**Sealed six-axis arm for hose work**

**Who and why**
- Hose makers and fitters need a small bench arm that finds a hanging hose, grips it and feels its way to the fitting, in halls that are hosed down.
- Dealers install and service it with hand tools and no measuring equipment.

**What it is**
- A compact six-axis industrial arm with a force sensor, a gripper and a hose probe. The probe finds a hose from both sides without touching it. The gripper picks it up, and it may go in one way only.

**Targets**
- 4 kg payload, tool included, centred up to 140 mm beyond the tool face, at 541 mm reach to the wrist centre
- Speed: first three axes 400°/s, last three 500°/s
- Turn about the vertical 300° in all; wrist bend ±100°; tool turn ±300° without winding leads round the wrist
- Repeatability ±0.03 mm
- Arm sealed to IP67; the tools come off before washing
- At most 35 kg with bench fixing and tools
- At most 250 mm across the shoulder, loose leads excluded
- Joint positions kept for two years without power

**Fits**
- Tool face ISO 9409-1-31.5-4-M5
- Benches with M8 threads on a 25 mm grid; the arm must return to its place after removal
- Our existing cabinet: 200 V, 400 W on average, with the stop circuit
- Ten signal lines and two 4 mm air lines to the forearm

**Volume and cost**
- 450 a year
- Works cost €11,000; patterns, moulds and dies together €80,000

**Shop and suppliers**
- We have printers, sheet-metal work, welding, lathes, machining centres, painting and assembly. Regional firms supply mouldings, forgings, extrusions, castings, gears, rubber, springs, electronics and surface treatment.

The designer's answer:

**What 4 kg at full stretch asks**

I split the reach almost evenly, so that the wrist folds back close to the shoulder: 260 mm of upper arm, then 280 mm of forearm offset by 25 mm. That gives 260 + √(280² + 25²) = 541 mm. The tool face lies 72 mm beyond the wrist centre, so the payload acts at 541 + 72 + 140 = 753 mm from the shoulder.

The payload then asks 4 × 9.81 × 0.753 = 30 N m of J2. I estimate the moving links at 13 kg, centred 0.285 m out, which adds 36 N m. J2 must hold 66 N m. A 400 W servo gives 1.27 N m. Through a 50:1 reducer at 75% efficiency that is only 48 N m, so J2 gets 80:1 and 76 N m.

J3 needs about 29 N m. A 200 W motor through 50:1 alone gives 24 N m, so its belt also reduces, 22 teeth to 32, and makes 35 N m. At J5 the payload asks 4 × 9.81 × 0.212 = 8.3 N m and the wrist itself about 0.4. The size 14 gear set bears 9 N m on average, which is the thinnest margin in the arm. J4 sees the same load and has 12 N m.

Repeatability rules out ordinary gearheads with backlash. I use strain wave reducers with crossed roller bearings throughout. Their hollow shafts also help with the cables.

**A narrow shoulder with room for cables**

The simple layout puts each motor in line with its reducer. At J2 that reaches 36 + 38 + 114 = 188 mm to the right of the middle. With 94 mm on the left the shoulder would be 282 mm wide, over the limit. I therefore lay every motor beside its axis and drive it by an HTD 5M toothed belt. The shoulder comes to 213 mm, over the accessory pads on the right and the lead clip on the left.

The belts also leave the axes open. Thirteen leads and tubes rise through J1 in a sleeve of 25 mm bore. Eleven go on past J2, where the reducer's bore is only 14 mm. So J2 and J3 are forks: the reducer sits on the right, and a ball bearing on a hollow trunnion carries the left. The trunk passes the trunnion through a bush of 30 mm bore. The idle bearing floats, so it doesn't fight the reducer's own.

J1 turns ±170°. Clamped low in the base, the trunk has about 270 mm in which to twist, or 0.63° per millimetre. A runaway would tear it, so J1 has a hard stop: a 42CrMo4 pin whose 10 mm nose runs in a track and meets a cast lug. At about 1,080 N/mm² the nose bends with 10³/6 × 1,080 = 180 N m. Bent through 35° it takes 180 × 0.61 = 110 J. At full stretch, payload and links have at least 4 × 0.753² + 13 × 0.285² = 3.3 kg m², or about 117 J at 480°/s. That is more than the pin takes, and the motor may still be pushing, so the nose must be thicker: it has to be worked out for the worst run, together with its seat in the turret, its track and the cast lug, and then tested. A set screw holds the pin, so a dealer can change it. Urethane bumpers meet J2 and J3. At 460°/s J2 brings 3.3 × 8.03² / 2 = 106 J, so they and their seats must be worked out too.

**A wrist with a hole through it**

An 80 W motor behind the tool flange would be simple, but it is 90 mm long and fills the axis, and the tool's leads would have to wind round the outside. I keep the J5 and J6 motors back in the forearm, one on each side. J6 is driven along the J5 axis and round the corner by ground spiral mitre gears in oil. A stainless liner of 16 mm bore runs through the middle and takes the two 4.3 mm tool leads. The price is that J6 turns when J5 moves, which the controller must correct, and that the gears need shims and a bought pair.

The seal in front of J6 runs on 50 mm, but the standard tool face has 40 outside, so the tool flange steps down to 40 mm in front of the seal. On a 35 mm circle the counterbores of J6's output screws would cut 0.5 mm into that step, so these screws stand on 32.5 mm and leave 0.75 mm of wall.

**Castings that must stay dry**

A turret milled from solid starts as a block of about 150 × 150 × 230 mm, or 14 kg. Die casting would need fifteen dies, which €80,000 doesn't buy. At 450 a year I choose sand castings in A356, with walls of mostly 5 mm in the links and 3.2 to 3.8 mm in the covers. Iron would spoil both the mass limit and J2's torque. The castings need draft, cores with wide prints, and about 2 mm of stock on the machined seats.

The wide core openings also serve assembly, and those that no joint closes get a cover or panel. Under every cover and panel lies a 2 mm gasket of closed-cell foam, squeezed to 1.3 mm. Metal lands round the screws set that squeeze and take the preload. Shaft seals close the turning joints, and O-rings or sealant the fixed ones. The screws' threads near the outside are blind.

Trunnions, sleeves and pulleys are turned. Motor plates are laser-cut S235, and slots in them tension the belts; J3's motor moves in the play of its screw holes instead. The J2 output is held by eight M5 screws on a 52 mm circle. The 178 N m peak asks 178 / 0.026 = 6.8 kN of friction there. Eight class 12.9 screws at about 9 kN each, with a friction of 0.15, give 10.8 kN.

**Bench, tool and probe**

The bench has no dowel holes, so a 12 mm steel plate stays on it, with four sunk M8 screws on 100 × 75 mm. Two dowels bring the foot back, one in a round hole and one in a slot.

The probe is a printed PETG box with two legs in a V. Three distance sensors in each leg look inward, so a hose between them is seen from both sides. Printing needs no moulds. The fingers hold the probe by cone pins, 26 mm apart on one finger and 18 mm on the other, so it fits one way only. Each jaw opens by 8 mm and so clears the 4 mm cones.

**Putting it together, and reaching it again**

The turret gets its J1 reducer and goes on the base; the J1 motor and belt follow through the bottom hatch. The upper arm is lowered between the turret's ears and takes reducer, bearing and trunnion from the sides. Wrist, forearm and elbow are built on the bench on the right side support, bolted to the upper arm, and closed in by the left support. The harness is threaded while the covers are off. Split rubber grips then hold it.

A dealer zeroes each axis with pins in reamed holes. The backup cell sits behind one side panel, with a second socket for the new cell.

**Check against the brief**

- Payload and reach: the drives hold it at full stretch, J2 with 66 of 76 N m. Only J5's 8.7 of 9 isn't shown, as the wrist is estimated: it must be weighed, or the gear set grow. Reducer bearings, castings and the enclosed motors' heat are to be tested. The tools weigh about 2 kg, which leaves 2 kg to lift.
- Speed: the axes are set for 460 to 520°/s and 560 to 900°/s, against 400 and 500. The fastest motor runs at 520/6 × 50 × 32/22 = 6,300 of 6,500 rpm. J6's reducer sees 7,500 rpm at its input, but greased size 17 sets usually bear 7,300, so J6 must be set to 870°/s and then tested.
- Travel: met, with 340° at J1, ±120° at J5 and ±360° at J6, against 300°, ±100° and ±300°. The life of the twisted leads is to be tested. J1's stop is missed at full stretch, where its pin takes 110 J of at least 117 J, and is to be tested once the pin is thicker.
- Repeatability and IP67: to be tested.
- Mass: met, 30.6 of 35 kg. Shoulder: met, 213 of 250 mm.
- Position memory: met, 2,400 mAh / 0.09 mA = 26,700 h, or three years against two.
- Tool face: met, with four M5 on 31.5 mm, 20 mm recess, 5 mm dowel hole and 40 mm outside.
- Tools off before washing: missed. The sensor's lead has no plug and the gripper's can't pass the adapter's 11 mm port, so both need smaller sealed ones.
- Bench grid: met, 100 × 75 mm. Return to the plate's dowels: met, within 0.04 mm of play. Signal and air lines: met, 12 poles and two 4 mm tubes.
- Service without gauges: met for zeroing. Belts and mitre gears still need a set spring and a spare wrist, ready shimmed.
- 200 V and the stop circuit: met, with a brake on every axis. 400 W on average: to be tested on a real cycle.
- Probe: its cone pins make it one way only, met; finding the hose is to be tested.
- Gripping the hose: missed for thin and thick ones. The fingers close only to 36 mm and open to 56 mm, or 48 mm between their cone pins, so other hoses need other fingers; those between are to be tested. The new fingers must have separate faces for hose and probe, worked out from the buyer's hose diameters; a wide range may also ask for a gripper with more stroke.
- Cost: not costed; quotes must settle it before release. Sand castings, laser-cut plates and printed probe parts serve it.

Weak spots still open: the reducers are standard gear sets housed to order, so the castings wait for the supplier's drawing. J4 to J6 have only software limits, where a runaway can tear leads too, and need hard stops. The trunk runs inside the J1 and J4 belts and must be drawn back to change them. The tool lead has no guide along the forearm and needs a clip on the cover.

To the buyer: the model that follows still has the thin stop pin, the fingers that miss many hoses and the tool leads that can't come out. All hold up its release, and the arm must not run at speed before the new pin and the bumpers have passed their tests. For the fingers I need the diameters of your hoses.

design.py (build123d, millimetres) builds the pieces and their assembly, and ends with product, the parts list, where each made piece names the folder of its shop programs. Its other words: bodies: what moves as one, the first standing still; joins: how the copies of a body hold; joints: a tree, each at 0 in the pose drawn; couples: gears, screws, belts and cables; cables: drawn only; order: each copy with the way it comes from, and how far; show: about six seconds of the product at work; stands: false if it is held, hung or bolted down; mounted: what a wall, door or bench holds; yearly: how many are made in a year; spec: the ratings, loads, sizes and flows of such a product; drives: what moves each axis; tools: tool points with their payload. Part 1 of 5:

FILE: design.py
"""Sealed six-axis arm, 4 kg at 541 mm, with a force sensor, a gripper and a hose probe.

Every link is drawn in its own frame: x forward, y to its left, z up, with the upper arm upright and the forearm level.
A level is a distance along the way that a face looks. Sizes are millimetres and degrees.
"""

import math
from collections import defaultdict, namedtuple
from functools import cache

from build123d import *


# ---------------------------------------------------------------- axes
J2_HEIGHT, UPPER_ARM, J4_OFFSET, FOREARM, FLANGE = 340, 260, 25, 280, 72
POSE = {"J1": 107, "J2": 32, "J3": -41, "J4": -14, "J5": 110, "J6": 47}
TRAVEL = {"J1": (-170, 170), "J2": (-90, 145), "J3": (-190, 70), "J4": (-190, 190), "J5": (-120, 120), "J6": (-360, 360)}
OVERRUN = 0.3  # past the end of its range, J1 or J3 meets its stop
SPEED = {"J1": 480, "J2": 460, "J3": 520, "J4": 560, "J5": 560, "J6": 900}

FRONT, BACK, LEFT, RIGHT, UP, DOWN = (1, 0, 0), (-1, 0, 0), (0, 1, 0), (0, -1, 0), (0, 0, 1), (0, 0, -1)
ORIGIN = (0, 0, 0)

# ---------------------------------------------------------------- shop sizes
WALL, COVER_WALL, STOCK, DRAFT, RIDGE, CORE_PRINT, PRINT_INSET = 5, 3.8, 2, 1.5, 1.1, 20, 14
CAST_RADIUS = 3  # in the corners of the castings
EDGE_BREAK = 0.3  # a chamfer mill takes it off the cut edges that a hand meets, on the castings and the mounting plate
LEAD_IN, SLIP, PRESS = 0.5, 0.03, 0.02  # the chamfer at a seat, what comes off a spigot
RING_PRESS, JOURNAL_PRESS = 0.01, 0.005  # on the outer and the inner rings of the bearings, which have C3 play
FLOAT, END_FLOAT = 0.1, 0.5  # an idle bearing finds the reducer's axis before its screws are tightened, and takes no thrust
SLEEVE_PRESS, LINER_PRESS, RUBBER_PRESS, LIP_PRESS = 0.05, 0.04, 0.5, 0.3  # on the cable sleeves, the wrist liner and the grommets, and a side on the seals' lips
# The gaskets are self-adhesive, closed-cell EPDM sponge. It is squeezed by 35% with about 0.1 N/mm2, so a cover gives under 0.1 between its screws.
GASKET, SQUEEZED, GASKET_BAND = 2, 1.3, 5
LANDS = {3: 5.5, 4: 6.5}  # metal left standing round each screw takes the preload, sets the squeeze and locates the gasket
BED_INSET, BED_CORNER = 1.5, 4.2  # under a panel the gasket lies in a milled bed, which passes inside the screws
CORD, GROOVE_DEPTH, GROOVE_WIDTH = 1.5, 1.15, 2  # O-rings
PITCH = {2: 0.4, 3: 0.5, 4: 0.7, 5: 0.8, 8: 1.25}
CLEARANCE = {2: 2.4, 3: 3.4, 4: 4.5, 5: 5.5, 8: 9}
THREAD_DEPTH = {3: 6, 4: 7.5, 5: 9}
CAP_HEAD = {2: (3.8, 1.5), 3: (5.5, 2.5), 4: (7, 3), 5: (8.5, 4), 8: (13, 6)}  # ISO 4762: head and key
WASHERS = {3: (3.2, 7, 0.5), 4: (4.3, 9, 0.8), 8: (8.4, 16, 1.6)}  # ISO 7089
NUTS = {3: (5.5, 2.4), 4: (7, 3.2), 8: (13, 4)}  # ISO 4032 and ISO 4035: across the flats, and height
SUNK_HEAD = {3: 6.72, 8: 17.92}  # ISO 10642
Tapping = namedtuple("Tapping", "size length head high pilot hole")
SMALL_TAPPING, LARGE_TAPPING = Tapping(2.2, 6.5, 4.2, 1.8, 1.9, 2.6), Tapping(2.9, 9.5, 5.5, 2.4, 2.5, 3.4)
DRILL_POINT, RUN_OUT, REAMER_STOP = 140, 2.6, 0.5  # a tap goes so far past a through hole, and a reamer stops so far short of the drill
Key = namedtuple("Key", "width length seat way")  # DIN 6885 A, square, with its depths in shaft and hub; a set screw bears on its back
LARGE_KEY, SMALL_KEY, THIN_KEY = Key(5, 18, 3, 2.3), Key(3, 6, 1.8, 1.4), Key(2, 6, 1.2, 1)
# Each axis is zeroed on two reamed holes, which lie in line (J1) or side by side (J2 to J5) at 0; J6's pairs with the tool dowel's hole.
ZERO_PIN, ZERO_DEPTH = 4, 5  # they are blind in the castings, so the arm stays sealed
STOP_PIN, STOP_PIN_NOSE, STOP_PIN_ROOT, BENDING_ROOM = 10, 18, 2, 24
STOP_SHANK, STOP_PIN_HELD, STOP_GROOVE, STOP_BOSS = 20, 25, (17, 4.5), 32  # the groove's diameter and width

# Outlines run anticlockwise round circles (u, v, r), joined by tangents; a negative r is a hollow.
# A crown rises from a rim to a flat: (share of the way in, share of the height, slope of the wall).
CROWN = ((0.04, 0.33, 15), (0.17, 0.62, 40), (0.42, 0.84, 65), (0.72, 0.95, 78), (1, 1, 90))
CAP_CROWN = ((0.1, 0.3, 25), (0.28, 0.58, 40), (0.55, 0.82, 55), (0.8, 0.94, 70), (1, 1, 90))

# ---------------------------------------------------------------- bought drive parts
Bolts = namedtuple("Bolts", "circle count size")
# Strain wave reducers, with the average and peak N m that their gear sets bear: the standard high-torque sets, and at J6 the short cup of size 17, for its 19 bore.
# Lengths run from the tapped face of the output ring: to the body, the flange, its far face and the back. An O-ring lies round the body or in the back.
# Housed catalogue units are larger than the links, so the reducer maker houses the sets to these sizes
Reducer = namedtuple("Reducer", "size ring ring_bolts body flange flange_bolts back nose seat lip length shaft hollow shaft_bolts grams torques ratio body_seal back_seal cup", defaults=(50, 0, 0, 0))
SIZE_25 = Reducer("25", 62, Bolts(52, 8, 5), 75, 91, Bolts(83, 8, 4), 73, 3, 24, 32, 38, 40, 29, Bolts(35, 4, 3), 1090, (72, 127), back_seal=65)
SIZE_25_SLOW = SIZE_25._replace(size="25 oil filled", shaft=25, hollow=14, shaft_bolts=Bolts(19.5, 4, 3), grams=1120, torques=(113, 178), ratio=80, body_seal=20, back_seal=0)
SIZE_20 = Reducer("20", 54, Bolts(44, 8, 4), 65, 82, Bolts(74, 8, 4), 64, 3, 24, 30, 33, 32, 21, Bolts(26.5, 4, 3), 700, (44, 73), body_seal=20)
SIZE_17 = Reducer("17", 50, Bolts(41, 6, 4), 60, 74, Bolts(67, 8, 3), 58, 3, 33, 38, 40, 32, 21, Bolts(26.5, 4, 3), 690, (34, 44), back_seal=50)
SIZE_14 = Reducer("14", 42, Bolts(35, 8, 3), 50, 64, Bolts(57, 8, 3), 0, 2, 18, 23, 23, 24, 14, None, 320, (9, 23), body_seal=14.5)
SIZE_17_FLAT = SIZE_14._replace(size="17 flat", ring_bolts=Bolts(32.5, 8, 3), back=48, seat=7.5, lip=15, hollow=19, torques=(18, 23), body_seal=0, cup=14.5)
EFFICIENCY, OVERLOAD = 0.75, 3  # of belt and reducer together; of the motors, for a moment
# Servo motors with the standard 60 and 40 mm flanges. They are ordered with keyed shafts of these lengths (their makers put a 3 mm key on the 8 mm shaft), and the 200 W with its flange tapped.
Motor = namedtuple("Motor", "watts frame corner length flange pilot bolt_circle screws screw shaft reach key grams torque")
MOTOR_400 = Motor(400, 60, 9, 114, 7, 50, 70, 4, 5, 14, 25, LARGE_KEY, 1500, 1.27)
MOTOR_200 = Motor(200, 60, 9, 97, 7, 50, 70, 4, 4, 14, 30, LARGE_KEY, 1100, 0.64)
MOTOR_80 = Motor(80, 40, 4, 90, 6, 30, 46, 2, 4, 8, 12.5, SMALL_KEY, 520, 0.25)
STATOR_END, BRAKE_END, SOCKETS_APART, PLAY = 0.55, 0.78, 0.44, 0.1  # shares of a motor's length and frame; the gap inside and behind a unit
Belt = namedtuple("Belt", "width length small large")  # HTD 5M, with the teeth of its two pulleys
BELTS = {"J1": Belt(9, 295, 22, 33), "J2": Belt(9, 360, 22, 22), "J3": Belt(9, 420, 22, 32), "J4": Belt(6, 225, 20, 26), "J5": Belt(6, 390, 20, 24), "J6": Belt(6, 280, 20, 16)}
BELT_PITCH, BELT_BACK, PITCH_LINE = 5, 1.5, 0.57
GROOVE_ROOT, GROOVE_DEEP, GROOVE_FLARE, GROOVE_TIP = 1.6, 2.2, 6, 0.5  # the HTD 5M groove: the radius of its root, its depth, the lean of its flanks and the radius of their tips
PULLEY_PILOT, PULLEY_RECESS, PULLEY_HUB = 1.5, 3.2, (26, 7)
BEARINGS = {6800: (10, 19, 5), 6805: (25, 37, 7), 6809: (45, 58, 7), 6811: (55, 72, 9)}
SEALS = {75: (85, 5), 65: (75, 5), 60: (68, 4), 50: (58, 4), 28: (37, 4), 18: (24, 3), 10: (16, 4)}  # shaft: bore and width
MITRE_MODULE, MITRE_TEETH, MITRE_FACE, MITRE_PLAY = 1.25, 25, 5, 0.1  # no machine here cuts bevel teeth, so a gear cutter supplies the pair
MITRE_SPIRAL, MITRE_LEAD = 35, 170  # the ground spiral teeth run at up to 12 m/s in 25 ml of gear oil; the pinion screws itself into mesh with that lead
SHIM = 0.3  # one of 0.1 to 0.5 behind each gear sets the mesh

# ---------------------------------------------------------------- mounting plate and base
MOUNT, MOUNT_THICK, MOUNT_AT, MOUNT_SCREWS = (190, 150), 12, (-43, 0), (100, 75)
FOOT_THICK, FOOT_BOLTS, BOLT_SEAT, FRONT_DATUM, SIDE_DATUM, DATUM_PAD = 12, (75, 130), 11.5, 50, 76.5, (26, 19)
FOOT_DOWELS = (0, 67), (0, -67)  # they bring the foot back to its place on the plate
FOOT_SLOT, FOOT_DOWEL_DEPTH = (6, 5.04), 6  # the first stands in a reamed hole, the second in a slot of this length and width, which points at the first
FOOT = ((39, 66, 8), (-44, 66, 8), (-64, 78, -10), (-121, 58, 8), (-123, 0, 8), (-121, -58, 8), (-64, -78, -10), (-44, -66, 8), (39, -66, 8), (41, 0, 8))
COLUMN = ((6, -4.5, 52, 54), (45, -5, 54, 55), (95, -9, 60, 59), (162, -12, 64, 62))  # z, centre and radius of the nose, half width at the tail
COLUMN_TAIL, BASE_TOP = -124, 156
BOX_FRONT, BOX_BACK, BOX_BOTTOM, BOX_SIDE, BOX_FRAME = -21, -127, 78, 73, 11
NECK_RADIUS, NECK_TOP = 48, 163
STOP_RADIUS, STOP_BEARING, STOP_LUG, STOP_SEAT = 60, 95, (18, 67), 175  # the J1 stop: its circle; the bearing, width and reach of the base's lug; where the pin leaves the turret
STOP_TRACK, TRACK_FLOOR = 14, 155.5  # the pin runs in a milled track, whose ends leave the lug 10 thick
SCOOP, SCOOP_AT, SCOOP_FLARE = ((0, 150, 4), (15, 164, 3), (-15, 164, 3)), (25, 49), 62  # the notch in the rim: its floor, the floor's bearing and distance from the axis, the slope of its sides
FRONT_HOLE, REAR_RIDGE = 150, (10, 160)  # the height of the tapped hole in the nose; the width and top of the ridge over the rear panel
HATCH = ((7, 21, 25), (-104, 37, 10), (-104, -37, 10), (7, -21, 25))
HATCH_LAP, HATCH_SEAT, HATCH_FRAME = 11, 4.2, 14
HATCH_SCREWS = ((37.5, 0), (18, 49.5), (-26, 52), (-70, 52), (-114, 49), (-119.5, 0), (-114, -49), (-70, -52), (-26, -52), (18, -49.5))
PANEL_THICK, PANEL_LAP, PANEL_HEIGHT, PANEL_Z, PANEL_INSET = 4, 11, 72, 117, 4.5
SIDE_PANEL, SIDE_PANEL_X, REAR_PANEL = 100, -75, 130
POWER_SOCKET, DATA_SOCKET, POWER_THREAD, DATA_THREAD = (-39, -9), (39, -9), 25, 16  # on the rear panel; neither takes the other's plug
SIGNAL_SOCKET, AIR_UNIONS, SIGNAL_THREAD, AIR_THREAD = (24, -12), ((4, -12), (-14, -12)), 12, 8  # on the service panel
FINE_PITCH, FITTING_THREAD, FITTING_HEIGHT, RING_NUT = 1, 8, 9, (2, 4)  # the ring nut's wall and height
BOARD, BOARD_THICK, BOARD_AT, BOARD_HOLES, BATTERY_AT = (74, 30), 1.6, (0, 9), (66, 22), (0, -16)  # on the battery cover
STANDOFF, CLINCH, STUD, BATTERY = 7, (5, 1.8), (3, 6), (14.5, 50)  # standoffs and stud are clinched in blind holes
EARTH_SPOT, EARTH_LUG = (23, 27), (7, 12)  # the base's earth screw; the reach and height of its lug's barrel
ENCODER_PLUGS, ENCODER_PITCH, DATA_PLUG, BATTERY_PLUG, SPARE_PLUG = -11, 9.5, (9.5, 11), (-19, 11), (-25, 11)  # on the board
J1_FACE, J1_DECK, J1_PLATE_SEAT, J1_BELT = 148, 142, 124, 131  # heights in the base
J1_PLATE, J1_SLOTS, PLATE_THICK, SMALL_PLATE_THICK, SLOT_TRAVEL = (64, 90), (44, 76), 5, 4, 3
GUARD_BACK, GUARD_WIDTH, GUARD_DROP, GUARD_SHEET, GUARD_SCREWS = -34, 88, 68, 2, ((-14, 39), (-14, -39))
Clamp = namedtuple("Clamp", "bore height reach screw mouth", defaults=(0,))  # a loop on a foot: the height of its middle, its distance from the screw, and its opening
HARNESS_CLAMP, CELL_CLIP, LEAD_CLIP, CLAMP_FOOT, CLAMP_WIDTH = Clamp(20, 16, 17, 4), Clamp(BATTERY[0] - 0.4, 8.5, 12, 3, 11), Clamp(15, 9.5, 13, 4), 2, 10
TRUNK_GRIPS = {"Base grip": 16, "Turret grip": 15, "Arm grip": 14}  # a split rubber grip lines each harness clamp; its bore squeezes the leads that pass there
GUARD_CLAMP, GUARD_OPENING = 58, 30  # the clamp hangs low, so that the harness has 270 mm in which to twist

# ---------------------------------------------------------------- turret and shoulder covers
TURRET = ((-62, 196, 28), (23, 175, 7), (110, 255, -80), (0, J2_HEIGHT, 56), (-104, 305, -50), (-68, 240, 22))
TURRET_MIDDLE = (*TURRET[:4], (-108, 314, -52), (-68, 247, 23))
SHOULDER_FLAT = ((-60, 201, 7), (-14, 226, 6), (97, 226, -100), (0, 336, 38), (-112, 318, -66), (-53, 254, 14))
TURRET_SIDE, TURRET_GAP, EAR_BACK, TURRET_CROWN = 75, 49, 56, 3
DRUM_RADIUS, DRUM_BOTTOM, TURRET_FLOOR = 52, 166, 192
SADDLE = ((-105, 261, 15), (-50, 228, -40), (-24, 228, -40), (83, 217, 20), (55, 395, 20), (-65, 395, 20))
COVER_SIDE, COVER_SEAT, RIM_INSET, NOTCH = 94.5, 7.8, 5.5, {3: 6, 4: 8}
SHOULDER_SCREWS = ((26, 383), (45, 312), (25, 249), (25, 176), (-41, 173), (-85, 217), (-51, 292), (-46, 361))
SHOULDER_SPARES, SPARE_PAD = ((-58, 264), (-33, 264)), 95.5
J2_STOPS = (((-78, 257), -20), ((15, 261.5), 36))  # where the two bumpers sit on the saddle, and their lean, square to the arm's face
ZERO_BLOCK, ZERO_BLOCK_AT, ZERO_SCREWS, ZERO_SLOT, J1_ZERO = (13, 26, 12), (-95, 179), 15, 2, -103.5  # the block is keyed in a slot, and its hole lies over the base's
BRACKET = ((-58, 264, 7), (-33, 264, 7), (-38, 380, 5), (-53, 381, 6))
BRACKET_HOLES, BRACKET_SHEET = ((-52, 381), (-49, 364)), 4
Fork = namedtuple("Fork", "reducer face web hub bearing")  # half widths: the reducer's tapped face, the inside of the web, the hub's face
J2_FORK, J3_FORK = Fork(SIZE_25_SLOW, 36, 28, 47, 6811), Fork(SIZE_20, 42, 34, 53, 6809)
SLEEVE_END, SLEEVE_GRIP = 6, 12  # from a sleeve's collar to the end of its hub; the bore of the rubber grip in the forearm's
TRUNNION_FLANGE, BUSH, BUSH_BORE, BUSH_COLLAR, BUSH_SEAT, BUSH_BARB = 4, 36, 30, 42, 25, 0.35
BUSH_SLITS, BUSH_SLIT = 6, (1, 24)  # slits of this width and depth part the bush's barbed end into fingers, which a hand snaps in
J2_MOTOR_X, J2_BELT, J2_SLOTS = -46, 80.5, ((40, -2), (40, 18), (8, 42), (-12, -39))
TURRET_CLAMP, HARNESS_Y, HARNESS_Z = (0, 272), 79, 222
J2_ZERO, J3_ZERO, J4_ZERO, J5_ZERO, J6_ZERO = (55.5, 37), (61, 47), (77, 96), (40.5, 21), 42  # along each axis, in the carrying and in the carried link

# ---------------------------------------------------------------- upper arm, its side supports and covers
ARM = ((-46, 90, 20), (-16, 100, 21), (156, 118, -150), (0, UPPER_ARM, 55), (42, 158, 130))
ARM_NECK = ((0, 0, 51), (90, 150, -80), (-4, 146, 13), (-71, 149, 15), (42, 158, 128), (-262, 10, -208))
ARM_JOINT, ARM_ROOM, SUPPORT_FLOOR, SUPPORT_SEAT, ARM_SIDE, ARM_FLAT = 55, 42, 61.5, 60, 75, 17
SUPPORT_ROWS = ((ARM_JOINT - STOCK, 0.9), (ARM_SIDE + STOCK, -0.1))  # half width and inset
WAIST = ((50, J2_FORK.hub + STOCK), (55, 44.5), (62, 44), (70, 46), (80, 47.8))  # radius from J2 and half width
SUPPORT_PAD = ((43, -1), (ARM_JOINT + STOCK + 1, 1.2))  # half width and inset of the pads that the supports sit on
TROUGH, TROUGH_WALL = ((84, 55.5), (129, 73), (300, 73)), 3.5  # the forearm rolls in it when J3 is at its end: distance along J4, and radius
ARM_SCREWS = ((-41, 283), (24, 304), (44, 236), (11, 174), (0, 124), (-39, 77), (-83, 168), (-70, 216))
ARM_SPARES = ((-82, 157), (4, 153))
SUPPORT_SCREWS, SUPPORT_DOWELS, DOWEL = ((-75, 154), (-74.5, 129), (-52, 83), (-1, 150)), ((-75.5, 141.5), (-17, 86.5)), (5, 12)  # each has 3.8 of wall or more
J3_MOTOR_X, J3_BELT, CABLE_PASS, ARM_CLAMP = -37, 81.5, (-36, 94), (-36, 168)
J3_MOTOR_TURN, J3_MOTOR_PLAY, PLUG_WINDOW = 3, 0.75, (54, 56, 14)  # the motor's window is milled, and turned so that a sealing land of 5 is left all round

# ---------------------------------------------------------------- elbow
ELBOW_RADIUS, ELBOW_FRONT, ELBOW_BACK, ELBOW_HUB = 47, 84.5, -49, 43
BELLY = ((-52, -24, 42), (-15, -24, 42), (15, -23, 42), (42, -17, 42), (66, 2, 44), (87.5, 22.5, 46.5))  # x, centre and radius
CAP_FLAT, CAP_BACK = ((0, -26, 22), (0, 14, 16)), -82
CAP_SCREWS = ((30, 55), (-30, 55), (-38, -8), (38, -8))  # a straight driver reaches them past the upper arm
ELBOW_STOP, TIE_BOSS = (79.5, 7), (26, 74)
# The screw clamps a bumper's steel insert. J2's are met end on, so their screws lie deep; J3's is met sideways, so its insert has a spigot in the casting.
Bumper = namedtuple("Bumper", "diameter height insert spigot", defaults=((),))
SHOULDER_BUMPER, ELBOW_BUMPER = Bumper(25, 13, 3), Bumper(20, 9, 6, (10, 4))
J4_FACE, J4_WALL, J4_PLATE_SEAT, J4_BELT, J4_SLOTS = 56, 48, 35.5, 40, ((26, 0), (-26, 0))  # x in the elbow
# A guard parts the J4 belt from the harness: its outline and screws about the J4 axis, with u downward, and the shelf that it folds over the motor.
ROLL_GUARD_SCREWS, ROLL_GUARD_WIDTH, ROLL_GUARD_DROP, ROLL_GUARD_SHELF, ROLL_GUARD_HOLE = ((-26, 15), (-26, -15)), 56, 32, 20, 22
SLEEVE_MOUTH = 4  # how far the elbow's sleeve reaches through the guard

# ---------------------------------------------------------------- forearm and its covers
FORE = ((127, -33, 7), (175, -338, -300), (FOREARM, 0, 45), (130, 38, 7), (135, 1, 33))
FORE_MIDDLE = ((104, -35, 9), (170, -340, -300), (FOREARM, 0, 45), (104, 36, 9), (125, 0, 33))
FORE_ROOT, FORE_WALL, FORE_SIDE, FORE_CROWN = 85.5, 104.5, 47, 2.5
FORK_GAP, FORK_BOSS, FORK_BOSS_RADIUS = 40.5, 34.5, 43.5
FORK = ((196, -60, 10), (325, -50, 20), (325, 50, 20), (196, 62, 10), (176, 14, -38), (176, -10, -38))
THROAT, THROAT_SIDE = ((226, 0, 6), (240, 59, 6), (189, 59, 6)), 27  # a scoop in the fork leaves the tool lead 15 of room with J5 at -120
FORE_COVER_SIDE, FORE_COVER_WALL, FORE_COVER_SEAT, FORE_FLAT = 61, 3.2, 5.3, 9
PULLEY_ROOM, PULLEY_ROOF = 46, 58  # it is milled in each cover, and clears the driven pulley by 2
SWELL = ((131, -27, 7), (175, -338, -306), (279, -31, 5), (152, -116, 156), (133, 33, 7), (137, 1, 29))
SWELL_ROWS = ((55, 0, 10), (59.5, 1.2, 35), (62.3, 4.5, 68), (63.5, 10, 90))  # y, inset and slope
FORE_SCREWS = ((107, 3), (238, 40), (293, 38), (318, 12), (297, -36), (243, -36))
FORE_SPARES = ((209, 40), (227, 40))
DIMPLE_AT, DIMPLE_DIAMETER, DIMPLE_FLOOR = (231, 1), 15, 57.5  # its back stays 2 mm clear of the J6 belt's teeth
WRIST_PLATE = ((26, 12, 4.5), (16, 16, 4.5), (-16, 16, 4.5), (-26, 12, 4.5), (-26, -12, 4.5), (-16, -16, 4.5), (16, -16, 4.5), (26, -12, 4.5))
WRIST_SLOTS, WRIST_BELT, PORTS_X, PORTS_SEAT, PORTS_APART = (22, 52), 52.3, 176, 46, 16

# ---------------------------------------------------------------- wrist
WRIST_RADIUS, WRIST_SIDE, WRIST_FACE, WRIST_BACK, WRIST_SWING = 36, 33, 50, 34, 45
RING_DIAMETER, RING_THICK, RING_BOLTS, RING_NOSE = 78, 10, Bolts(71, 8, 3), (63, 66.5)  # the nose holds the seal that runs on the tool flange
J5_FACE, J5_WEB, J6_FACE, BEND_SEAT = 25, 21, 61, 20  # the last is the seat of the J5 pulley, which stops on a shoulder
CARRIER, CARRIER_FLANGE, CARRIER_BOLTS, CARRIER_SIDE = 55, 68, Bolts(61.5, 4, 3), 48
CARTRIDGE, CARTRIDGE_FLANGE, CARTRIDGE_BOLTS, CARTRIDGE_SEAT, CARTRIDGE_END, CARTRIDGE_LAND = 42, 54, Bolts(48, 4, 3), 26, 46, 28
PINION_END, PINION_SCREW, PINION_HUB, GEAR_SCREW, GEAR_SEAT, GEAR_HUB, GEAR_BACK = 13, 19, (20, 24.5), 25.5, 21, (32, 29.5), 19
GEAR_ROOM, GEAR_BEARING, GEAR_COLLAR = 35, 30, 28  # the J6 reducer's second input bearing stands right behind the mitre wheel
# The liner is the inner wall of the gear room. It is pressed into the tool flange over 12, with retaining compound, and nothing but a seal's lip touches its far end.
LINER, LINER_WALL, LINER_LEAD, LINER_BOSS, LINER_THROAT = 18, 1, 0.3, 32, 17.5
TOOL_HUB, TOOL_THREAD = (25, 7), 7  # the flange's hub pilots and seals it in the output ring, and the tool's holes are blind
OIL_PLUG, OIL_PLUG_LENGTH = 8, 6  # one fills and one drains the gear room
# Tool face to ISO 9409-1-31.5-4-M5; its dowel hole is H7, and the dowel is pressed into the tool's own plate.
TOOL_FLANGE, TOOL_FACE, TOOL_BOLTS, TOOL_RECESS, TOOL_RECESS_DEPTH, TOOL_DOWEL_DEPTH = 50, 40, Bolts(31.5, 4, 5), 20, 4, 5  # the seal runs on the first diameter, behind the face

# ---------------------------------------------------------------- tool, x from the flange
SPOOL = ((62, 18), (45, 30), (82, 42))  # diameter and end of each step of the sensor adapter
SPOOL_BORE, SPOOL_SEAT, SPOOL_PORT, SPOOL_JOINT, SPOOL_BOLTS = 16, 4.5, (24, 11), 12, Bolts(54, 3, 4)  # the first step is parted into a plate and the spool's foot
SENSOR_END, SENSOR_GROOVE, SENSOR_BOLTS, SENSOR_PILOT = 71, 61, Bolts(66, 4, 4), 50
SPACER_END, SPACER_SEAT, SPACER_POCKET = 101, 79, (14, 17, 7, 218)  # the pocket in its side: width, height, depth and bearing
GRIPPER, GRIPPER_END, GRIPPER_SCREWS, GRIPPER_SEAT, JAW_END = (50, 80), 150, (34, 60), 115, 162
JAW_STROKE, JAW_RESERVE, GRIPPER_SEAM, GRIPPER_HOLES = 8, 2, 131, (25, 137)  # each jaw opens by the first from the probe, and could close by the second
SOCKET_PAD, END_PLATE = (26, 24, 2), (32, 16, 1)  # width, height and rise of the pad round its socket, and of the plates over the ends of its guide
FINGER_PINS, CONE_PIN, HANDLE_GAP = ((-6, 20), (2, 20)), (7, 2.4, 4), 0.3  # cones centre the probe without play; each finger's are spaced differently, so it goes in one way only
FINGER, FINGER_SCREWS, GRIPPER_PLUG, SENSOR_OUTLET = (54, 24, 8), ((5.5, -5.5), (5.5, 5.5)), 115, 56
HANDLE, LID, LID_X, PROBE_BOX, BOX_X, PROBE_END, PROBE_WALL, PROBE_BOTTOM = (24, 40), (88, 80), 208, (78, 70), 218, 292, 2.5, 3.5
LEG_LENGTH, LEG_THICK, LEG_WIDE, LEG_ANGLE, LEG_ROOT, LEG_COVER, LEG_RECESS = 94, 28, 36, 44, (6, 2.5), 2, (29, 4.5)
LID_THICK, HANDLE_END, FIN, LEG_SCREWS, LEG_WIRES = 4, 165, (5, 152), ((11, 16), (-11, 16)), (0, 26, 9)
RANGERS, RANGER, RANGER_SCREWS = (42, 62, 82), (22, 11, 3), 15  # along each leg's inner face
PROBE_JACK = (228, -12)
PROBE_CELL, PROBE_CELL_END = (14.5, 52), 24  # a 14500 with its protection board, on the lid, and the y of its leads
PROBE_BOARD, PROBE_BOARD_AT, PROBE_BOARD_SCREWS = (44, 22, 1.6), 285, 38


# ================================================================ drawing aids
Bore = namedtuple("Bore", "name spots way top steps fits", defaults=((),))  # steps: (diameter, level of its floor); fits: the H7 diameters
Holes = namedtuple("Holes", "name spots way d top bottom kind pitch", defaults=("drill", 0))  # kind: drill, ream or tap


def at_x(x):
    return Plane.YZ.offset(x)


def at_y(y):
    return Plane.XZ.offset(-y)


def at_z(z):
    return Plane.XY.offset(z)


def on_x(spots):
    return [(0, u, v) for u, v in spots]


def on_y(spots):
    return [(u, 0, v) for u, v in spots]


def on_z(spots):
    return [(u, v, 0) for u, v in spots]


def facing(spot, way, level):
    """The plane at that level which looks along way, with its origin on the line through spot."""
    spot, way = Vector(spot), Vector(way)
    return Plane(spot + way * (level - spot.dot(way)), x_dir=LEFT if abs(way.X) > 0.9 else FRONT, z_dir=way)


def opposite(way):
    return tuple(-v for v in way)


def polar(radius, angle, centre=(0, 0)):
    return centre[0] + radius * math.cos(math.radians(angle)), centre[1] + radius * math.sin(math.radians(angle))


def bolt_circle(bolts, plane=Plane.XY):
    """Evenly spaced spots, half a step off the plane's x axis."""
    return [tuple(plane.from_local_coords(polar(bolts.circle / 2, (k + 0.5) * 360 / bolts.count))) for k in range(bolts.count)]


def corners(width, height, centre=(0, 0)):
    return [(centre[0] + i * width / 2, centre[1] + j * height / 2) for i, j in ((1, 1), (-1, 1), (-1, -1), (1, -1))]


def oblong(width, height, radius, centre=(0, 0)):
    return tuple((u, v, radius) for u, v in corners(width - 2 * radius, height - 2 * radius, centre))


def bearings_of(circles):
    """For each circle, the bearing of the outward normal where the outline arrives, and the angle that it turns there."""
    leave = [math.degrees(math.atan2(b[1] - a[1], b[0] - a[0]) - math.acos((a[2] - b[2]) / math.dist(a[:2], b[:2]))) for a, b in zip(circles, (*circles[1:], circles[0]))]
    return [(leave[k - 1], (leave[k] - leave[k - 1]) % 360 - 360 * (circle[2] < 0)) for k, circle in enumerate(circles)]


def shrunk(circles, inset, least=2):
    """The outline moved inward; corners keep a radius of least."""
    moved = []
    for (u, v, r), (arrive, turn) in zip(circles, bearings_of(circles)):
        radius = math.copysign(max(least, (r - inset) * math.copysign(1, r)), r)
        shift = (r - inset - radius) / math.cos(math.radians(turn / 2)) if radius != r - inset else 0
        moved.append((*polar(shift, arrive + turn / 2, (u, v)), radius))
    return tuple(moved)


def blended(first, second, share):
    return tuple(tuple(p + (q - p) * share for p, q in zip(a, b)) for a, b in zip(first, second))


def outline(plane, circles, inset=0):
    """The face that the outline bounds."""
    circles = shrunk(circles, inset) if inset else circles
    arcs = [[polar(r, arrive + turn * share, (u, v)) for share in (0, 0.5, 1)] for (u, v, r), (arrive, turn) in zip(circles, bearings_of(circles))]
    edges = []
    for arc, following in zip(arcs, (*arcs[1:], arcs[0])):
        edges += [Edge.make_three_point_arc(*arc), Edge.make_line(arc[2], following[0])]
    return plane * Face(Wire(edges))


def along_rim(circles, inset, spots):
    """The spots, each moved onto the line that runs inset inside the outline."""
    rim = outline(Plane.XY, circles, inset).outer_wire()
    return [(round(p.X, 1), round(p.Y, 1)) for p in (rim.closest_points(Vertex(u, v, 0))[0] for u, v in spots)]


def crowned(circles, half, crown, inset=0, reach=None, middle=None):
    """Sections across a link that is half wide to each side and stands crown fuller in the middle."""
    reach = reach or half
    shares = [(y, (y / half) ** 2) for y in (-reach, -reach / 2, 0, reach / 2, reach)]
    return [outline(at_y(y), blended(middle or circles, circles, min(share, 1.15)), inset - crown * (1 - share)) for y, share in shares]


def dome(plane_at, rim, flat, foot, top, wall=0, crown=CROWN):
    """Sections of a cover from below its rim at foot to its flat at top; with wall, those of the room inside."""
    way = math.copysign(1, top - foot)
    sections = [outline(plane_at(foot - way * (STOCK + bool(wall))), rim, wall - 0.1)]
    for share, height, slope in crown:
        sections.append(outline(plane_at(foot + (top - foot) * height - way * polar(wall, slope)[1]), blended(rim, flat, share), wall * (1 - slope / 600)))
    return sections


def half_section(points):
    """A face for revolving about z, from (radius, z) points."""
    return Face(Wire.make_polygon([(r, 0, z) for r, z in points]))


def rounds(spots, way, points):
    """One body of revolution on each spot; points are (radius, level)."""
    body = Solid.revolve(half_section(points), 360, Axis.Z)
    return [body.moved(facing(spot, way, 0).location) for spot in spots]


def plain_holes(spots, way, diameter, top, bottom):
    return rounds(spots, way, [(0, top), (diameter / 2, top), (diameter / 2, bottom), (0, bottom)])


def bosses(spots, way, diameter, root, top):
    """Round bosses that are diameter across at level top, and widen by the draft toward level root."""
    spread = (top - root) * math.tan(math.radians(DRAFT))
    return rounds(spots, way, [(0, root), (diameter / 2 + spread, root), (diameter / 2, top), (0, top)])


def tapped(name, spots, way, size, top, depth=None, pitch=None):
    return Holes(name, spots, way, size, top, top - (depth or THREAD_DEPTH[size]), "tap", pitch or PITCH[size])


def cleared(name, spots, way, size, top, bottom):
    """Clearance holes through to level bottom."""
    return Holes(name, spots, way, CLEARANCE[size], top, bottom - 0.5)


def zero_hole(joint, spot, way, top):
    return Holes(f"zeroing hole of {joint}", [spot], way, ZERO_PIN, top, top - ZERO_DEPTH, "ream")


def pilot_drill(holes):
    """The diameter of the drill, and the level that its full diameter reaches."""
    if holes.kind == "tap":
        return round(holes.d - holes.pitch + 0.01, 1), holes.bottom - 2 * holes.pitch
    return (round(holes.d - 0.2, 1), holes.bottom - REAMER_STOP) if holes.kind == "ream" else (holes.d, holes.bottom)


def point_length(diameter):
    return diameter / 2 / math.tan(math.radians(DRILL_POINT / 2))


def cutter(feature):
    """What a bore or a set of holes takes away."""
    if isinstance(feature, Bore):
        points, mouth = [(0, feature.top + STOCK + 1)], feature.top
        for d, floor in feature.steps:
            lead = LEAD_IN * (d in feature.fits)
            points.append((d / 2 + lead, points[-1][1]))
            if lead:
                points += [(d / 2 + lead, mouth)] * (points[-1][1] > mouth) + [(d / 2, mouth - lead)]
            points.append((d / 2, floor))
            mouth = floor
        return rounds(feature.spots, feature.way, [*points, (0, mouth)])
    drill, end = pilot_drill(feature)
    points = [(0, feature.top + 0.5), (feature.d / 2, feature.top + 0.5), (feature.d / 2, feature.bottom)]
    if drill != feature.d:
        points += [(drill / 2, feature.bottom), (drill / 2, end)]
    return rounds(feature.spots, feature.way, [*points, (0, end - point_length(drill))])


def machine(*features):
    """Cuts bores and holes into the part being built."""
    for feature in features:
        add(cutter(feature), mode=Mode.SUBTRACT)


def face_off(way, level):
    """Takes the stock off the part being built, down to that level."""
    split(bisect_by=facing(ORIGIN, way, level), keep=Keep.BOTTOM)


def ridged(solid, way, level):
    """The solid with its face at that level drafted from the parting at y = 0 to both sides."""
    for side in (1, -1):
        solid = solid.split(Plane(Vector(way) * level, z_dir=Vector(way) + Vector(0, side * math.tan(math.radians(RIDGE)), 0)), keep=Keep.BOTTOM)
    return solid


def drafted(circles, half, inset=0):
    """Three sections for a ruled loft across y, drafted from the middle to both sides."""
    return [outline(at_y(y), circles, inset - (half - abs(y)) * math.tan(math.radians(DRAFT))) for y in (-half, 0, half)]


def end_edges(part, axis):
    faces = part.faces().sort_by(axis)
    return faces[0].edges() + faces[-1].edges()


def flared(plane_at, circles, root, top):
    """Two sections of a pad or core print that has that outline at top and widens by the draft toward root."""
    return [outline(plane_at(root), circles, -abs(top - root) * math.tan(math.radians(DRAFT))), outline(plane_at(top), circles)]


def side_of(way):
    """The planes across y on that side, by their half width."""
    return lambda level: at_y(way[1] * level)


def stepped(steps, start, inside=False, edge=LEAD_IN):
    """The (radius, z) contour of (diameter, end) steps that begin at start, with each standing corner chamfered."""
    points, sign = [], -1 if inside else 1
    for k, (d, end) in enumerate(steps):
        for z, other, way in ((start, k - 1, 1), (end, k + 1, -1)):
            rise = sign * (d - steps[other][0]) / 2 if 0 <= other < len(steps) else 9
            cut = min(edge, rise / 2, (end - start) / 3)
            points += [(d / 2 - sign * cut, z), (d / 2, z + way * cut)][::way] if cut >= 0.2 else [(d / 2, z)]
        start = end
    return points


Turned = namedtuple("Turned", "start outside inside edge", defaults=((), LEAD_IN))  # (diameter, end) steps along z


def turned(shape):
    """The half section of a turned piece."""
    inner = stepped(shape.inside, shape.start, True, shape.edge) if shape.inside else [(0, shape.start), (0, shape.outside[-1][1])]
    return half_section(stepped(shape.outside, shape.start, edge=shape.edge) + inner[::-1])


def grooved(d, middle, end, play=FLOAT):
    """The steps of a spigot with an O-ring groove."""
    return (d - play, middle - GROOVE_WIDTH / 2), (d - 2 * GROOVE_DEPTH, middle + GROOVE_WIDTH / 2), (d - play, end)


def pitch_radius(teeth):
    return teeth * BELT_PITCH / math.tau


def belt_centres(belt):
    """The distance between the pulleys that the belt's length gives."""
    small, large = pitch_radius(belt.small), pitch_radius(belt.large)
    free = belt.length - math.pi * (small + large)
    return round((free + math.sqrt(free**2 - 8 * (large - small) ** 2)) / 4, 1)


def motor_spot(joint, x, axis_height):
    """Where a motor lies at x below the axis that it drives."""
    return x, round(axis_height - math.sqrt(belt_centres(BELTS[joint]) ** 2 - x**2), 1)


def motor_bolts(motor, centre=(0, 0), turn=0):
    return [polar(motor.bolt_circle / 2, 45 + turn + k * 360 / motor.screws, centre) for k in range(motor.screws)]


def shifted(spots, by):
    return [(u + by[0], v + by[1]) for u, v in spots]


J1_MOTOR, J2_MOTOR, J3_MOTOR = (-belt_centres(BELTS["J1"]), 0), motor_spot("J2", J2_MOTOR_X, J2_HEIGHT), motor_spot("J3", J3_MOTOR_X, UPPER_ARM)
J4_MOTOR = (0, J4_OFFSET - belt_centres(BELTS["J4"]))
WRIST_MOTORS = {LEFT: (FOREARM - belt_centres(BELTS["J5"]), 0), RIGHT: (FOREARM - belt_centres(BELTS["J6"]), 0)}


# ================================================================ machined features that the joints share
def hub_seats(fork, way):
    """The carried link's side of a fork joint: the reducer's output is on its right, a ball bearing on its left."""
    unit, (bore, seal) = fork.reducer, SEALS[fork.reducer.body]
    if way == RIGHT:
        steps = ((bore, fork.hub - seal), (unit.body + 2, fork.face + 2), (unit.ring, fork.face), (unit.shaft + 2, fork.web - STOCK - 1))
        return [Bore("seal seat and output pilot", [ORIGIN], way, fork.hub, steps, (bore, unit.ring)),
                cleared("output screws", bolt_circle(unit.ring_bolts, Plane.XZ), way, unit.ring_bolts.size, fork.face, fork.web)]
    outer, floor = BEARINGS[fork.bearing][1] - RING_PRESS, bearing_floor(fork)
    steps = ((bore, fork.hub - seal), (unit.body + 2, fork.hub - seal - 3), (outer, floor), (round(outer) - 5, floor - 5))
    return [Bore("seal and bearing seats", [ORIGIN], way, fork.hub, steps, (bore, outer)),
            Bore("seat of the output screws", [ORIGIN], way, STOCK - fork.web, ((unit.ring_bolts.circle + CAP_HEAD[unit.ring_bolts.size][0] + 1, -fork.web),))]


def bearing_floor(fork):
    return fork.hub - SEALS[fork.reducer.body][1] - 3.5 - BEARINGS[fork.bearing][2]


def ear_seat(fork):
    return fork.face + fork.reducer.seat


def ear_bolts(fork, way):
    return fork.reducer.flange_bolts._replace(count=8 if way == RIGHT else 4)


def ear_seats(fork, way, height, side, inside):
    """The carrying link's side of a fork joint: it takes the reducer's flange on the right and a trunnion on the left."""
    unit, seat = fork.reducer, ear_seat(fork)
    return [Bore("flange seat and pilot", on_y([(0, height)]), way, side, ((unit.flange + 1, seat), (unit.body, inside - 1)), (unit.body,)),
            tapped("flange screws", bolt_circle(ear_bolts(fork, way), Plane.XZ.shift_origin((0, 0, height))), way, unit.flange_bolts.size, seat)]


def socket_seats(unit, way, mouth, face, wall, centre=ORIGIN):
    """The fixed link's side of a roll joint: the seal, and the wall that the reducer's ring is screwed to."""
    bore, seal = SEALS[unit.body]
    steps = ((bore, mouth - seal), (unit.body + 2, face + 2), (unit.ring, face), (unit.shaft + 1.5, wall - STOCK - 1))
    return [Bore("seal seat and ring pilot", [centre], way, mouth, steps, (bore, unit.ring)),
            cleared("ring screws", bolt_circle(unit.ring_bolts, facing(centre, way, 0)), way, unit.ring_bolts.size, face, wall)]


def sleeve_collar(unit):
    return unit.shaft + 4


def sleeve_bore(unit):
    return unit.hollow - 4


def sleeve_hub(unit):
    return unit.hollow + 1


def root_seats(unit, way, mouth, face, wall):
    """The turning link's side of a roll joint, which takes the reducer's flange and the cable sleeve; face and wall are distances against way."""
    back = -face - unit.length - PLAY
    steps = ((unit.flange + 1, -face - unit.lip), (unit.back, back), (sleeve_collar(unit) + 0.5, back - 2), (sleeve_hub(unit), -wall - 1))
    return [Bore("flange seat and pilot", [ORIGIN], way, mouth, steps, (unit.back, sleeve_hub(unit))),
            tapped("flange screws", bolt_circle(unit.flange_bolts, facing(ORIGIN, way, 0)), way, unit.flange_bolts.size, -face - unit.lip)]


def spot_faces(name, spots, way, diameter, level, top=None):
    return Bore(name, spots, way, level if top is None else top, ((diameter, level),))


def cored(spots, way, steps, start):
    """Round cores that leave stock in (diameter, end level) steps."""
    points = [(0, start)]
    for d, end in steps:
        points += [(d / 2 - STOCK, start), (d / 2 - STOCK - 0.3, end)]
        start = end
    return rounds(spots, way, [*points, (0, start)])


# ================================================================ base
def column_section(_, nose, radius, tail):
    return (nose, 0, radius), (COLUMN_TAIL + 11.5, tail - 10, 10), (COLUMN_TAIL + 10, 0, 10), (COLUMN_TAIL + 11.5, 10 - tail, 10)


def panel_screws(width, centre=(0, 0)):
    span = width - 2 * PANEL_INSET, PANEL_HEIGHT - 2 * PANEL_INSET
    return corners(*span, centre) + corners(0, span[1], centre)[1:3]


def window(width, centre=(0, 0)):
    return oblong(width - 2 * PANEL_LAP, PANEL_HEIGHT - 2 * PANEL_LAP, 4, centre)


def gasket_bed(rim, spots, size, inset=0):
    """The floor of the recess under a panel, which leaves the rim and a land round each screw standing."""
    with BuildSketch() as bed:
        add(outline(Plane.XY, rim, BED_INSET + BED_CORNER))
        with Locations(*spots):
            Circle(LANDS[size] / 2 + BED_CORNER, mode=Mode.SUBTRACT)
        offset(amount=BED_CORNER - inset)
    return bed.face()


def panel_seal(width, centre=(0, 0)):
    return oblong(width, PANEL_HEIGHT, 5, centre), panel_screws(width, centre), 4, window(width, centre)


J1_PAD_SCREWS = tapped("motor plate, guard and earth screws", on_z([*corners(*J1_SLOTS, J1_MOTOR), *GUARD_SCREWS, EARTH_SPOT]), DOWN, 4, -J1_PLATE_SEAT, 8.5)
BOTTOM = shrunk(HATCH, -HATCH_LAP)
BOTTOM_SCREWS = along_rim(BOTTOM, PANEL_INSET, HATCH_SCREWS)
# Each opening of the base: the plane of its seat, then the outline, screws and screw size of its panel, and the opening itself.
OPENINGS = {DOWN: (at_z(HATCH_SEAT), BOTTOM, BOTTOM_SCREWS, 3, HATCH), BACK: (at_x(BOX_BACK), *panel_seal(REAR_PANEL, (0, PANEL_Z))),
            **{way: (at_y(way[1] * BOX_SIDE), *panel_seal(SIDE_PANEL, (SIDE_PANEL_X, PANEL_Z))) for way in (LEFT, RIGHT)}}
BOLT_LANDS = [oblong(34, 24, 8, (x, BOLT_SEAT + 12)) for x in (FOOT_BOLTS[0] / 2, -FOOT_BOLTS[0] / 2)]
BOLT_LAND_FLOOR = FOOT_BOLTS[1] / 2 - 8.5
LUG_SPOT, FRONT_SCREW = polar(STOP_RADIUS, STOP_BEARING), tapped("accessory screw", [(0, 0, FRONT_HOLE)], FRONT, 4, COLUMN[-1][1] + COLUMN[-1][2], 6)
TRACK_SWEEP = 2 * (TRAVEL["J1"][1] + OVERRUN - math.degrees((STOP_TRACK - STOP_PIN) / 2 / STOP_RADIUS))
TRACK_START = STOP_BEARING + 180 - TRACK_SWEEP / 2
TRACK_ENDS = on_z([polar(STOP_RADIUS, TRACK_START + turn) for turn in (0, TRACK_SWEEP)])
BASE_WORK = {
    DOWN: [spot_faces("seats of the ring screws", bolt_circle(SIZE_25.ring_bolts), DOWN, 13, -J1_DECK),
           spot_faces("pads of the motor plate, the guard and the earth lug", J1_PAD_SCREWS.spots, DOWN, 13, -J1_PLATE_SEAT),
           tapped("bottom plate screws", on_z(BOTTOM_SCREWS), DOWN, 3, -HATCH_SEAT, 5),
           cleared("foot bolts", on_z(corners(*FOOT_BOLTS)), DOWN, 8, 0, -FOOT_THICK - 1), Holes("foot dowel", on_z(FOOT_DOWELS[:1]), DOWN, DOWEL[0] + PRESS, 0, -FOOT_DOWEL_DEPTH, "ream")],
    UP: [*socket_seats(SIZE_25, UP, NECK_TOP, J1_FACE, J1_DECK), spot_faces("top of the stop lug", on_z([LUG_SPOT]), UP, 40, NECK_TOP), zero_hole("J1", (J1_ZERO, 0, 0), UP, BASE_TOP + STOCK)],
    **{way: [tapped("panel screws", on_y(panel_screws(SIDE_PANEL, (SIDE_PANEL_X, PANEL_Z))), way, 4, BOX_SIDE)] for way in (LEFT, RIGHT)},
    BACK: [tapped("panel screws", on_x(panel_screws(REAR_PANEL, (0, PANEL_Z))), BACK, 4, -BOX_BACK)]}
NECK_FACE = spot_faces("top of the neck", [ORIGIN], UP, 2 * NECK_RADIUS + 2, NECK_TOP)


def dowel_slot(inset=0):
    (length, width), (x, y) = FOOT_SLOT, FOOT_DOWELS[1]
    return outline(Plane.XY, [(x, y + side * (length - width) / 2, width / 2) for side in (1, -1)], inset)


def scoop(grow=0):
    """The notch in the rim; grown, it takes in the wall behind it."""
    (bearing, floor), deep = SCOOP_AT, 6
    planes = [Plane((*polar(floor - grow + out, bearing), 0), x_dir=(*polar(1, bearing + 90), 0), z_dir=(*polar(1, bearing), 0)) for out in (0, deep)]
    return Solid.make_loft([outline(plane, SCOOP, -grow / 4 - spread).outer_wire() for plane, spread in zip(planes, (0, deep * math.tan(math.radians(SCOOP_FLARE))))], ruled=True)

@cache
def base_skin():
    with BuildPart() as foot:
        extrude(outline(at_z(-10), FOOT), amount=30)
        loft(drafted(oblong(2 * (FRONT_DATUM + STOCK), 40, 2), 19), ruled=True)
        extrude(outline(at_z(-10), oblong(DATUM_PAD[0] - 2, 2 * SIDE_DATUM, 2)), amount=30)
        loft(drafted(oblong(300, FOOT_THICK + STOCK, 2, (0, (FOOT_THICK - STOCK) / 2)), 80), ruled=True, mode=Mode.INTERSECT)
    box_length = BOX_FRONT - BOX_BACK + 1
    with BuildPart() as skin:
        loft([outline(at_z(row[0]), column_section(*row)) for row in COLUMN])
        loft(drafted(oblong(400, 2 * BASE_TOP - 3, 5), BOX_SIDE), ruled=True, mode=Mode.INTERSECT)
        add(scoop(), mode=Mode.SUBTRACT)
        loft(drafted(oblong(box_length, BASE_TOP - BOX_BOTTOM, 2, (BOX_FRONT - box_length / 2, (BASE_TOP + BOX_BOTTOM) / 2)), BOX_SIDE + STOCK), ruled=True)
        add(foot.part)
        fillet(skin.edges(Select.NEW), CAST_RADIUS)
        add(ridged(*bosses([ORIGIN], UP, 2 * NECK_RADIUS, BASE_TOP - 8, NECK_TOP + STOCK + 1), UP, NECK_TOP + STOCK + 0.8))
        loft(flared(at_y, oblong(STOP_LUG[0], 18, 3, (LUG_SPOT[0], NECK_TOP + STOCK - 10)), NECK_RADIUS - 6, STOP_LUG[1]), ruled=True)
        loft(drafted(oblong(REAR_RIDGE[0], 10, 2, (BOX_BACK + REAR_RIDGE[0] / 2 - 0.5, REAR_RIDGE[1] - 5)), REAR_PANEL / 2 - 2), ruled=True)
        for way in (LEFT, RIGHT):
            loft(flared(side_of(way), oblong(DATUM_PAD[0], DATUM_PAD[1] + 1.5, 3, (0, (DATUM_PAD[1] - 1.5) / 2)), COLUMN[0][2] - 4, SIDE_DATUM + STOCK), ruled=True)
    return skin.part


@cache
def base_core():
    roof, back, unit = BASE_TOP - WALL - 1, BOX_BACK + BOX_FRAME, SIZE_25
    with BuildPart() as core:
        loft([outline(at_z(row[0]), column_section(*row), WALL) for row in COLUMN])
        split(bisect_by=at_z(HATCH_FRAME), keep=Keep.TOP)
        split(bisect_by=at_z(roof), keep=Keep.BOTTOM)
        fillet(end_edges(core, Axis.Z), CAST_RADIUS)
        extrude(outline(at_y(BOX_SIDE), oblong(20, 90, 2, (back - 10, BOX_BOTTOM + 45))), amount=2 * BOX_SIDE, mode=Mode.SUBTRACT)
        room = oblong(BOX_FRONT - WALL - back - 1, roof - BOX_BOTTOM - WALL - 1, 5, ((BOX_FRONT - WALL + back + 1) / 2, (roof + BOX_BOTTOM + WALL - 1) / 2))
        extrude(outline(at_y(BOX_SIDE - BOX_FRAME), room), amount=2 * (BOX_SIDE - BOX_FRAME))
        for way in (LEFT, RIGHT):
            loft(flared(side_of(way), shrunk(window(SIDE_PANEL, (SIDE_PANEL_X, PANEL_Z)), 0.5), BOX_SIDE - BOX_FRAME - 4, BOX_SIDE + CORE_PRINT), ruled=True)
        loft(drafted(oblong(36, PANEL_HEIGHT - 2 * PANEL_LAP - 3, 3, (BOX_BACK - 3, PANEL_Z)), REAR_PANEL / 2 - PANEL_LAP), ruled=True)
        extrude(outline(at_z(-CORE_PRINT), HATCH), amount=CORE_PRINT + HATCH_FRAME + 2)
        add(rounds([ORIGIN], UP, [(0, J1_DECK - STOCK), (38, J1_DECK - STOCK), (41, J1_DECK + 2), (66, roof + 3), (0, roof + 3)]), mode=Mode.SUBTRACT)
        add(bosses(J1_PAD_SCREWS.spots, DOWN, 11, -roof - 3, STOCK - J1_PLATE_SEAT), mode=Mode.SUBTRACT)
        add(bosses([(J1_ZERO, 0, 0)], DOWN, 11, -roof - 3, 2.5 - roof), mode=Mode.SUBTRACT)
        add(scoop(WALL), mode=Mode.SUBTRACT)
        add(cored([ORIGIN], UP, ((unit.shaft + 1.5, J1_FACE + 2 + STOCK), (unit.body + 2, NECK_TOP + CORE_PRINT)), J1_DECK - 6))
    return core.part


def make_base():
    with BuildPart() as base:
        add(base_skin())
        add(base_core(), mode=Mode.SUBTRACT)
        face_off(DOWN, 0)
        extrude(outline(at_z(0), BOTTOM, -0.5), amount=HATCH_SEAT, mode=Mode.SUBTRACT)
        extrude(dowel_slot(), amount=FOOT_DOWEL_DEPTH, dir=UP, mode=Mode.SUBTRACT)
        with Locations((FRONT_DATUM, 0, 0)):
            Box(10, 60, FOOT_THICK + 3, align=(Align.MIN, Align.CENTER, Align.MIN), mode=Mode.SUBTRACT)
        with Locations((BOX_BACK, 0, BOX_BOTTOM - 10)):
            Box(10, 200, 120, align=(Align.MAX, Align.CENTER, Align.MIN), mode=Mode.SUBTRACT)
        for way in (LEFT, RIGHT):
            face_off(way, SIDE_DATUM)
            extrude(outline(at_y(way[1] * BOX_SIDE), oblong(300, 120, 2, (0, BOX_BOTTOM + 50))), amount=10, dir=way, mode=Mode.SUBTRACT)
            for land in BOLT_LANDS:
                extrude(outline(at_y(way[1] * BOLT_LAND_FLOOR), land), amount=30, dir=way, mode=Mode.SUBTRACT)
        for way, (seat, *panel_rim, _) in OPENINGS.items():
            extrude(seat * gasket_bed(*panel_rim), amount=SQUEEZED, dir=opposite(way), mode=Mode.SUBTRACT)
        revolve(Rot(0, 0, TRACK_START) * half_section(corners(STOP_TRACK, 20, (STOP_RADIUS, TRACK_FLOOR + 10))), Axis.Z, TRACK_SWEEP, mode=Mode.SUBTRACT)
        add(plain_holes(TRACK_ENDS, UP, STOP_TRACK, TRACK_FLOOR + 20, TRACK_FLOOR), mode=Mode.SUBTRACT)
        machine(NECK_FACE, *(feature for work in BASE_WORK.values() for feature in work), J1_PAD_SCREWS, FRONT_SCREW)
    return base.part


# ================================================================ turret
SHOULDER_RIM = on_y(along_rim(TURRET, RIM_INSET, SHOULDER_SCREWS))
J2_PADS = on_y(shifted(J2_SLOTS, J2_MOTOR))
TURRET_CLAMP_PAD = on_y([(TURRET_CLAMP[0] - HARNESS_CLAMP.reach, TURRET_CLAMP[1])])
CLAMP_SEAT = HARNESS_Y - HARNESS_CLAMP.height
ZERO_SPOTS = on_x(corners(ZERO_SCREWS, 0, (0, ZERO_BLOCK_AT[1]))[:2])
ZERO_PAD, BLOCK_SLOT = ZERO_SLOT - ZERO_BLOCK_AT[0], oblong(ZERO_BLOCK[1] + SLIP, 50, 8, (0, ZERO_BLOCK_AT[1]))
J1_PIN, PIN_FLOOR = (*polar(STOP_RADIUS, STOP_BEARING + 180), 0), STOP_SEAT + STOP_PIN_HELD
PIN_SCREW = (J1_PIN[0], 0, PIN_FLOOR - STOP_PIN_HELD / 2)
TURRET_ZERO = zero_hole("J2", (0, J2_ZERO[0], J2_HEIGHT), BACK, TURRET[3][2] + TURRET_CROWN / 2)


def stop_holes(spot, lean):
    way = (math.sin(math.radians(lean)), 0, math.cos(math.radians(lean)))
    return tapped("bumper screw", on_y([spot]), way, 4, Vector(on_y([spot])[0]).dot(Vector(way)), 6.2)


J2_STOP_HOLES = [stop_holes(*stop) for stop in J2_STOPS]
TURRET_WORK = {
    DOWN: [spot_faces("rim of the drum", [ORIGIN], DOWN, 2 * DRUM_RADIUS + 2, -DRUM_BOTTOM), *root_seats(SIZE_25, DOWN, -DRUM_BOTTOM, J1_FACE, TURRET_FLOOR),
           Bore("seat of the stop pin, with room to bend", [J1_PIN], DOWN, -DRUM_BOTTOM, ((BENDING_ROOM, -STOP_SEAT), (STOP_SHANK, -PIN_FLOOR)), (STOP_SHANK,))],
    RIGHT: [*ear_seats(J2_FORK, RIGHT, J2_HEIGHT, TURRET_SIDE, TURRET_GAP), tapped("cover screws", SHOULDER_RIM, RIGHT, 4, TURRET_SIDE), tapped("stop pin's set screw", [PIN_SCREW], RIGHT, 4, TURRET_SIDE),
            spot_faces("pads of the motor plate", J2_PADS, RIGHT, 14, ear_seat(J2_FORK)), tapped("motor plate screws", J2_PADS, RIGHT, 4, ear_seat(J2_FORK))],
    LEFT: [*ear_seats(J2_FORK, LEFT, J2_HEIGHT, TURRET_SIDE, TURRET_GAP), tapped("cover screws", SHOULDER_RIM, LEFT, 4, TURRET_SIDE),
           spot_faces("pad of the clamp", TURRET_CLAMP_PAD, LEFT, 14, CLAMP_SEAT), tapped("clamp screw", TURRET_CLAMP_PAD, LEFT, 4, CLAMP_SEAT)],
    BACK: [spot_faces("pad of the zeroing block", on_x([(0, ZERO_BLOCK_AT[1])]), BACK, 42, ZERO_PAD), tapped("block screws", ZERO_SPOTS, BACK, 4, -ZERO_BLOCK_AT[0])]}


@cache
def saddle(grow=0):
    """The room between the turret's ears, with a sunk seat for the rear bumper and a raised one for the front; grown, it takes in their walls."""
    with BuildPart() as gap:
        loft(drafted(SADDLE, EAR_BACK if grow else TURRET_GAP, -grow), ruled=True)
        fillet(end_edges(gap, Axis.Y), 4 + grow)
        rear = J2_STOP_HOLES[0]
        add(plain_holes(rear.spots, rear.way, SHOULDER_BUMPER.diameter + 3 + 2 * grow, rear.top + 20, rear.top - grow))
        if grow:
            add(plain_holes(rear.spots, rear.way, 12, rear.top, rear.top - 10))
        for holes in J2_STOP_HOLES * (not grow):
            add(bosses(holes.spots, holes.way, SHOULDER_BUMPER.diameter + 1, holes.top - 16, holes.top), mode=Mode.SUBTRACT)
    return gap.part


@cache
def turret_skin():
    with BuildPart() as skin:
        loft(crowned(TURRET, TURRET_SIDE, TURRET_CROWN, reach=TURRET_SIDE + STOCK, middle=TURRET_MIDDLE))
        add(ridged(*rounds([ORIGIN], UP, [(0, NECK_TOP - 1), (DRUM_RADIUS, NECK_TOP - 1), (DRUM_RADIUS, 236), (DRUM_RADIUS - 25, 262), (0, 262)]), DOWN, STOCK + 0.8 - DRUM_BOTTOM))
        loft(drafted(oblong(26, ZERO_BLOCK[2] + 2, 2, (13 - ZERO_PAD - STOCK, ZERO_BLOCK_AT[1])), ZERO_BLOCK[1] / 2 + 4), ruled=True)
    return skin.part
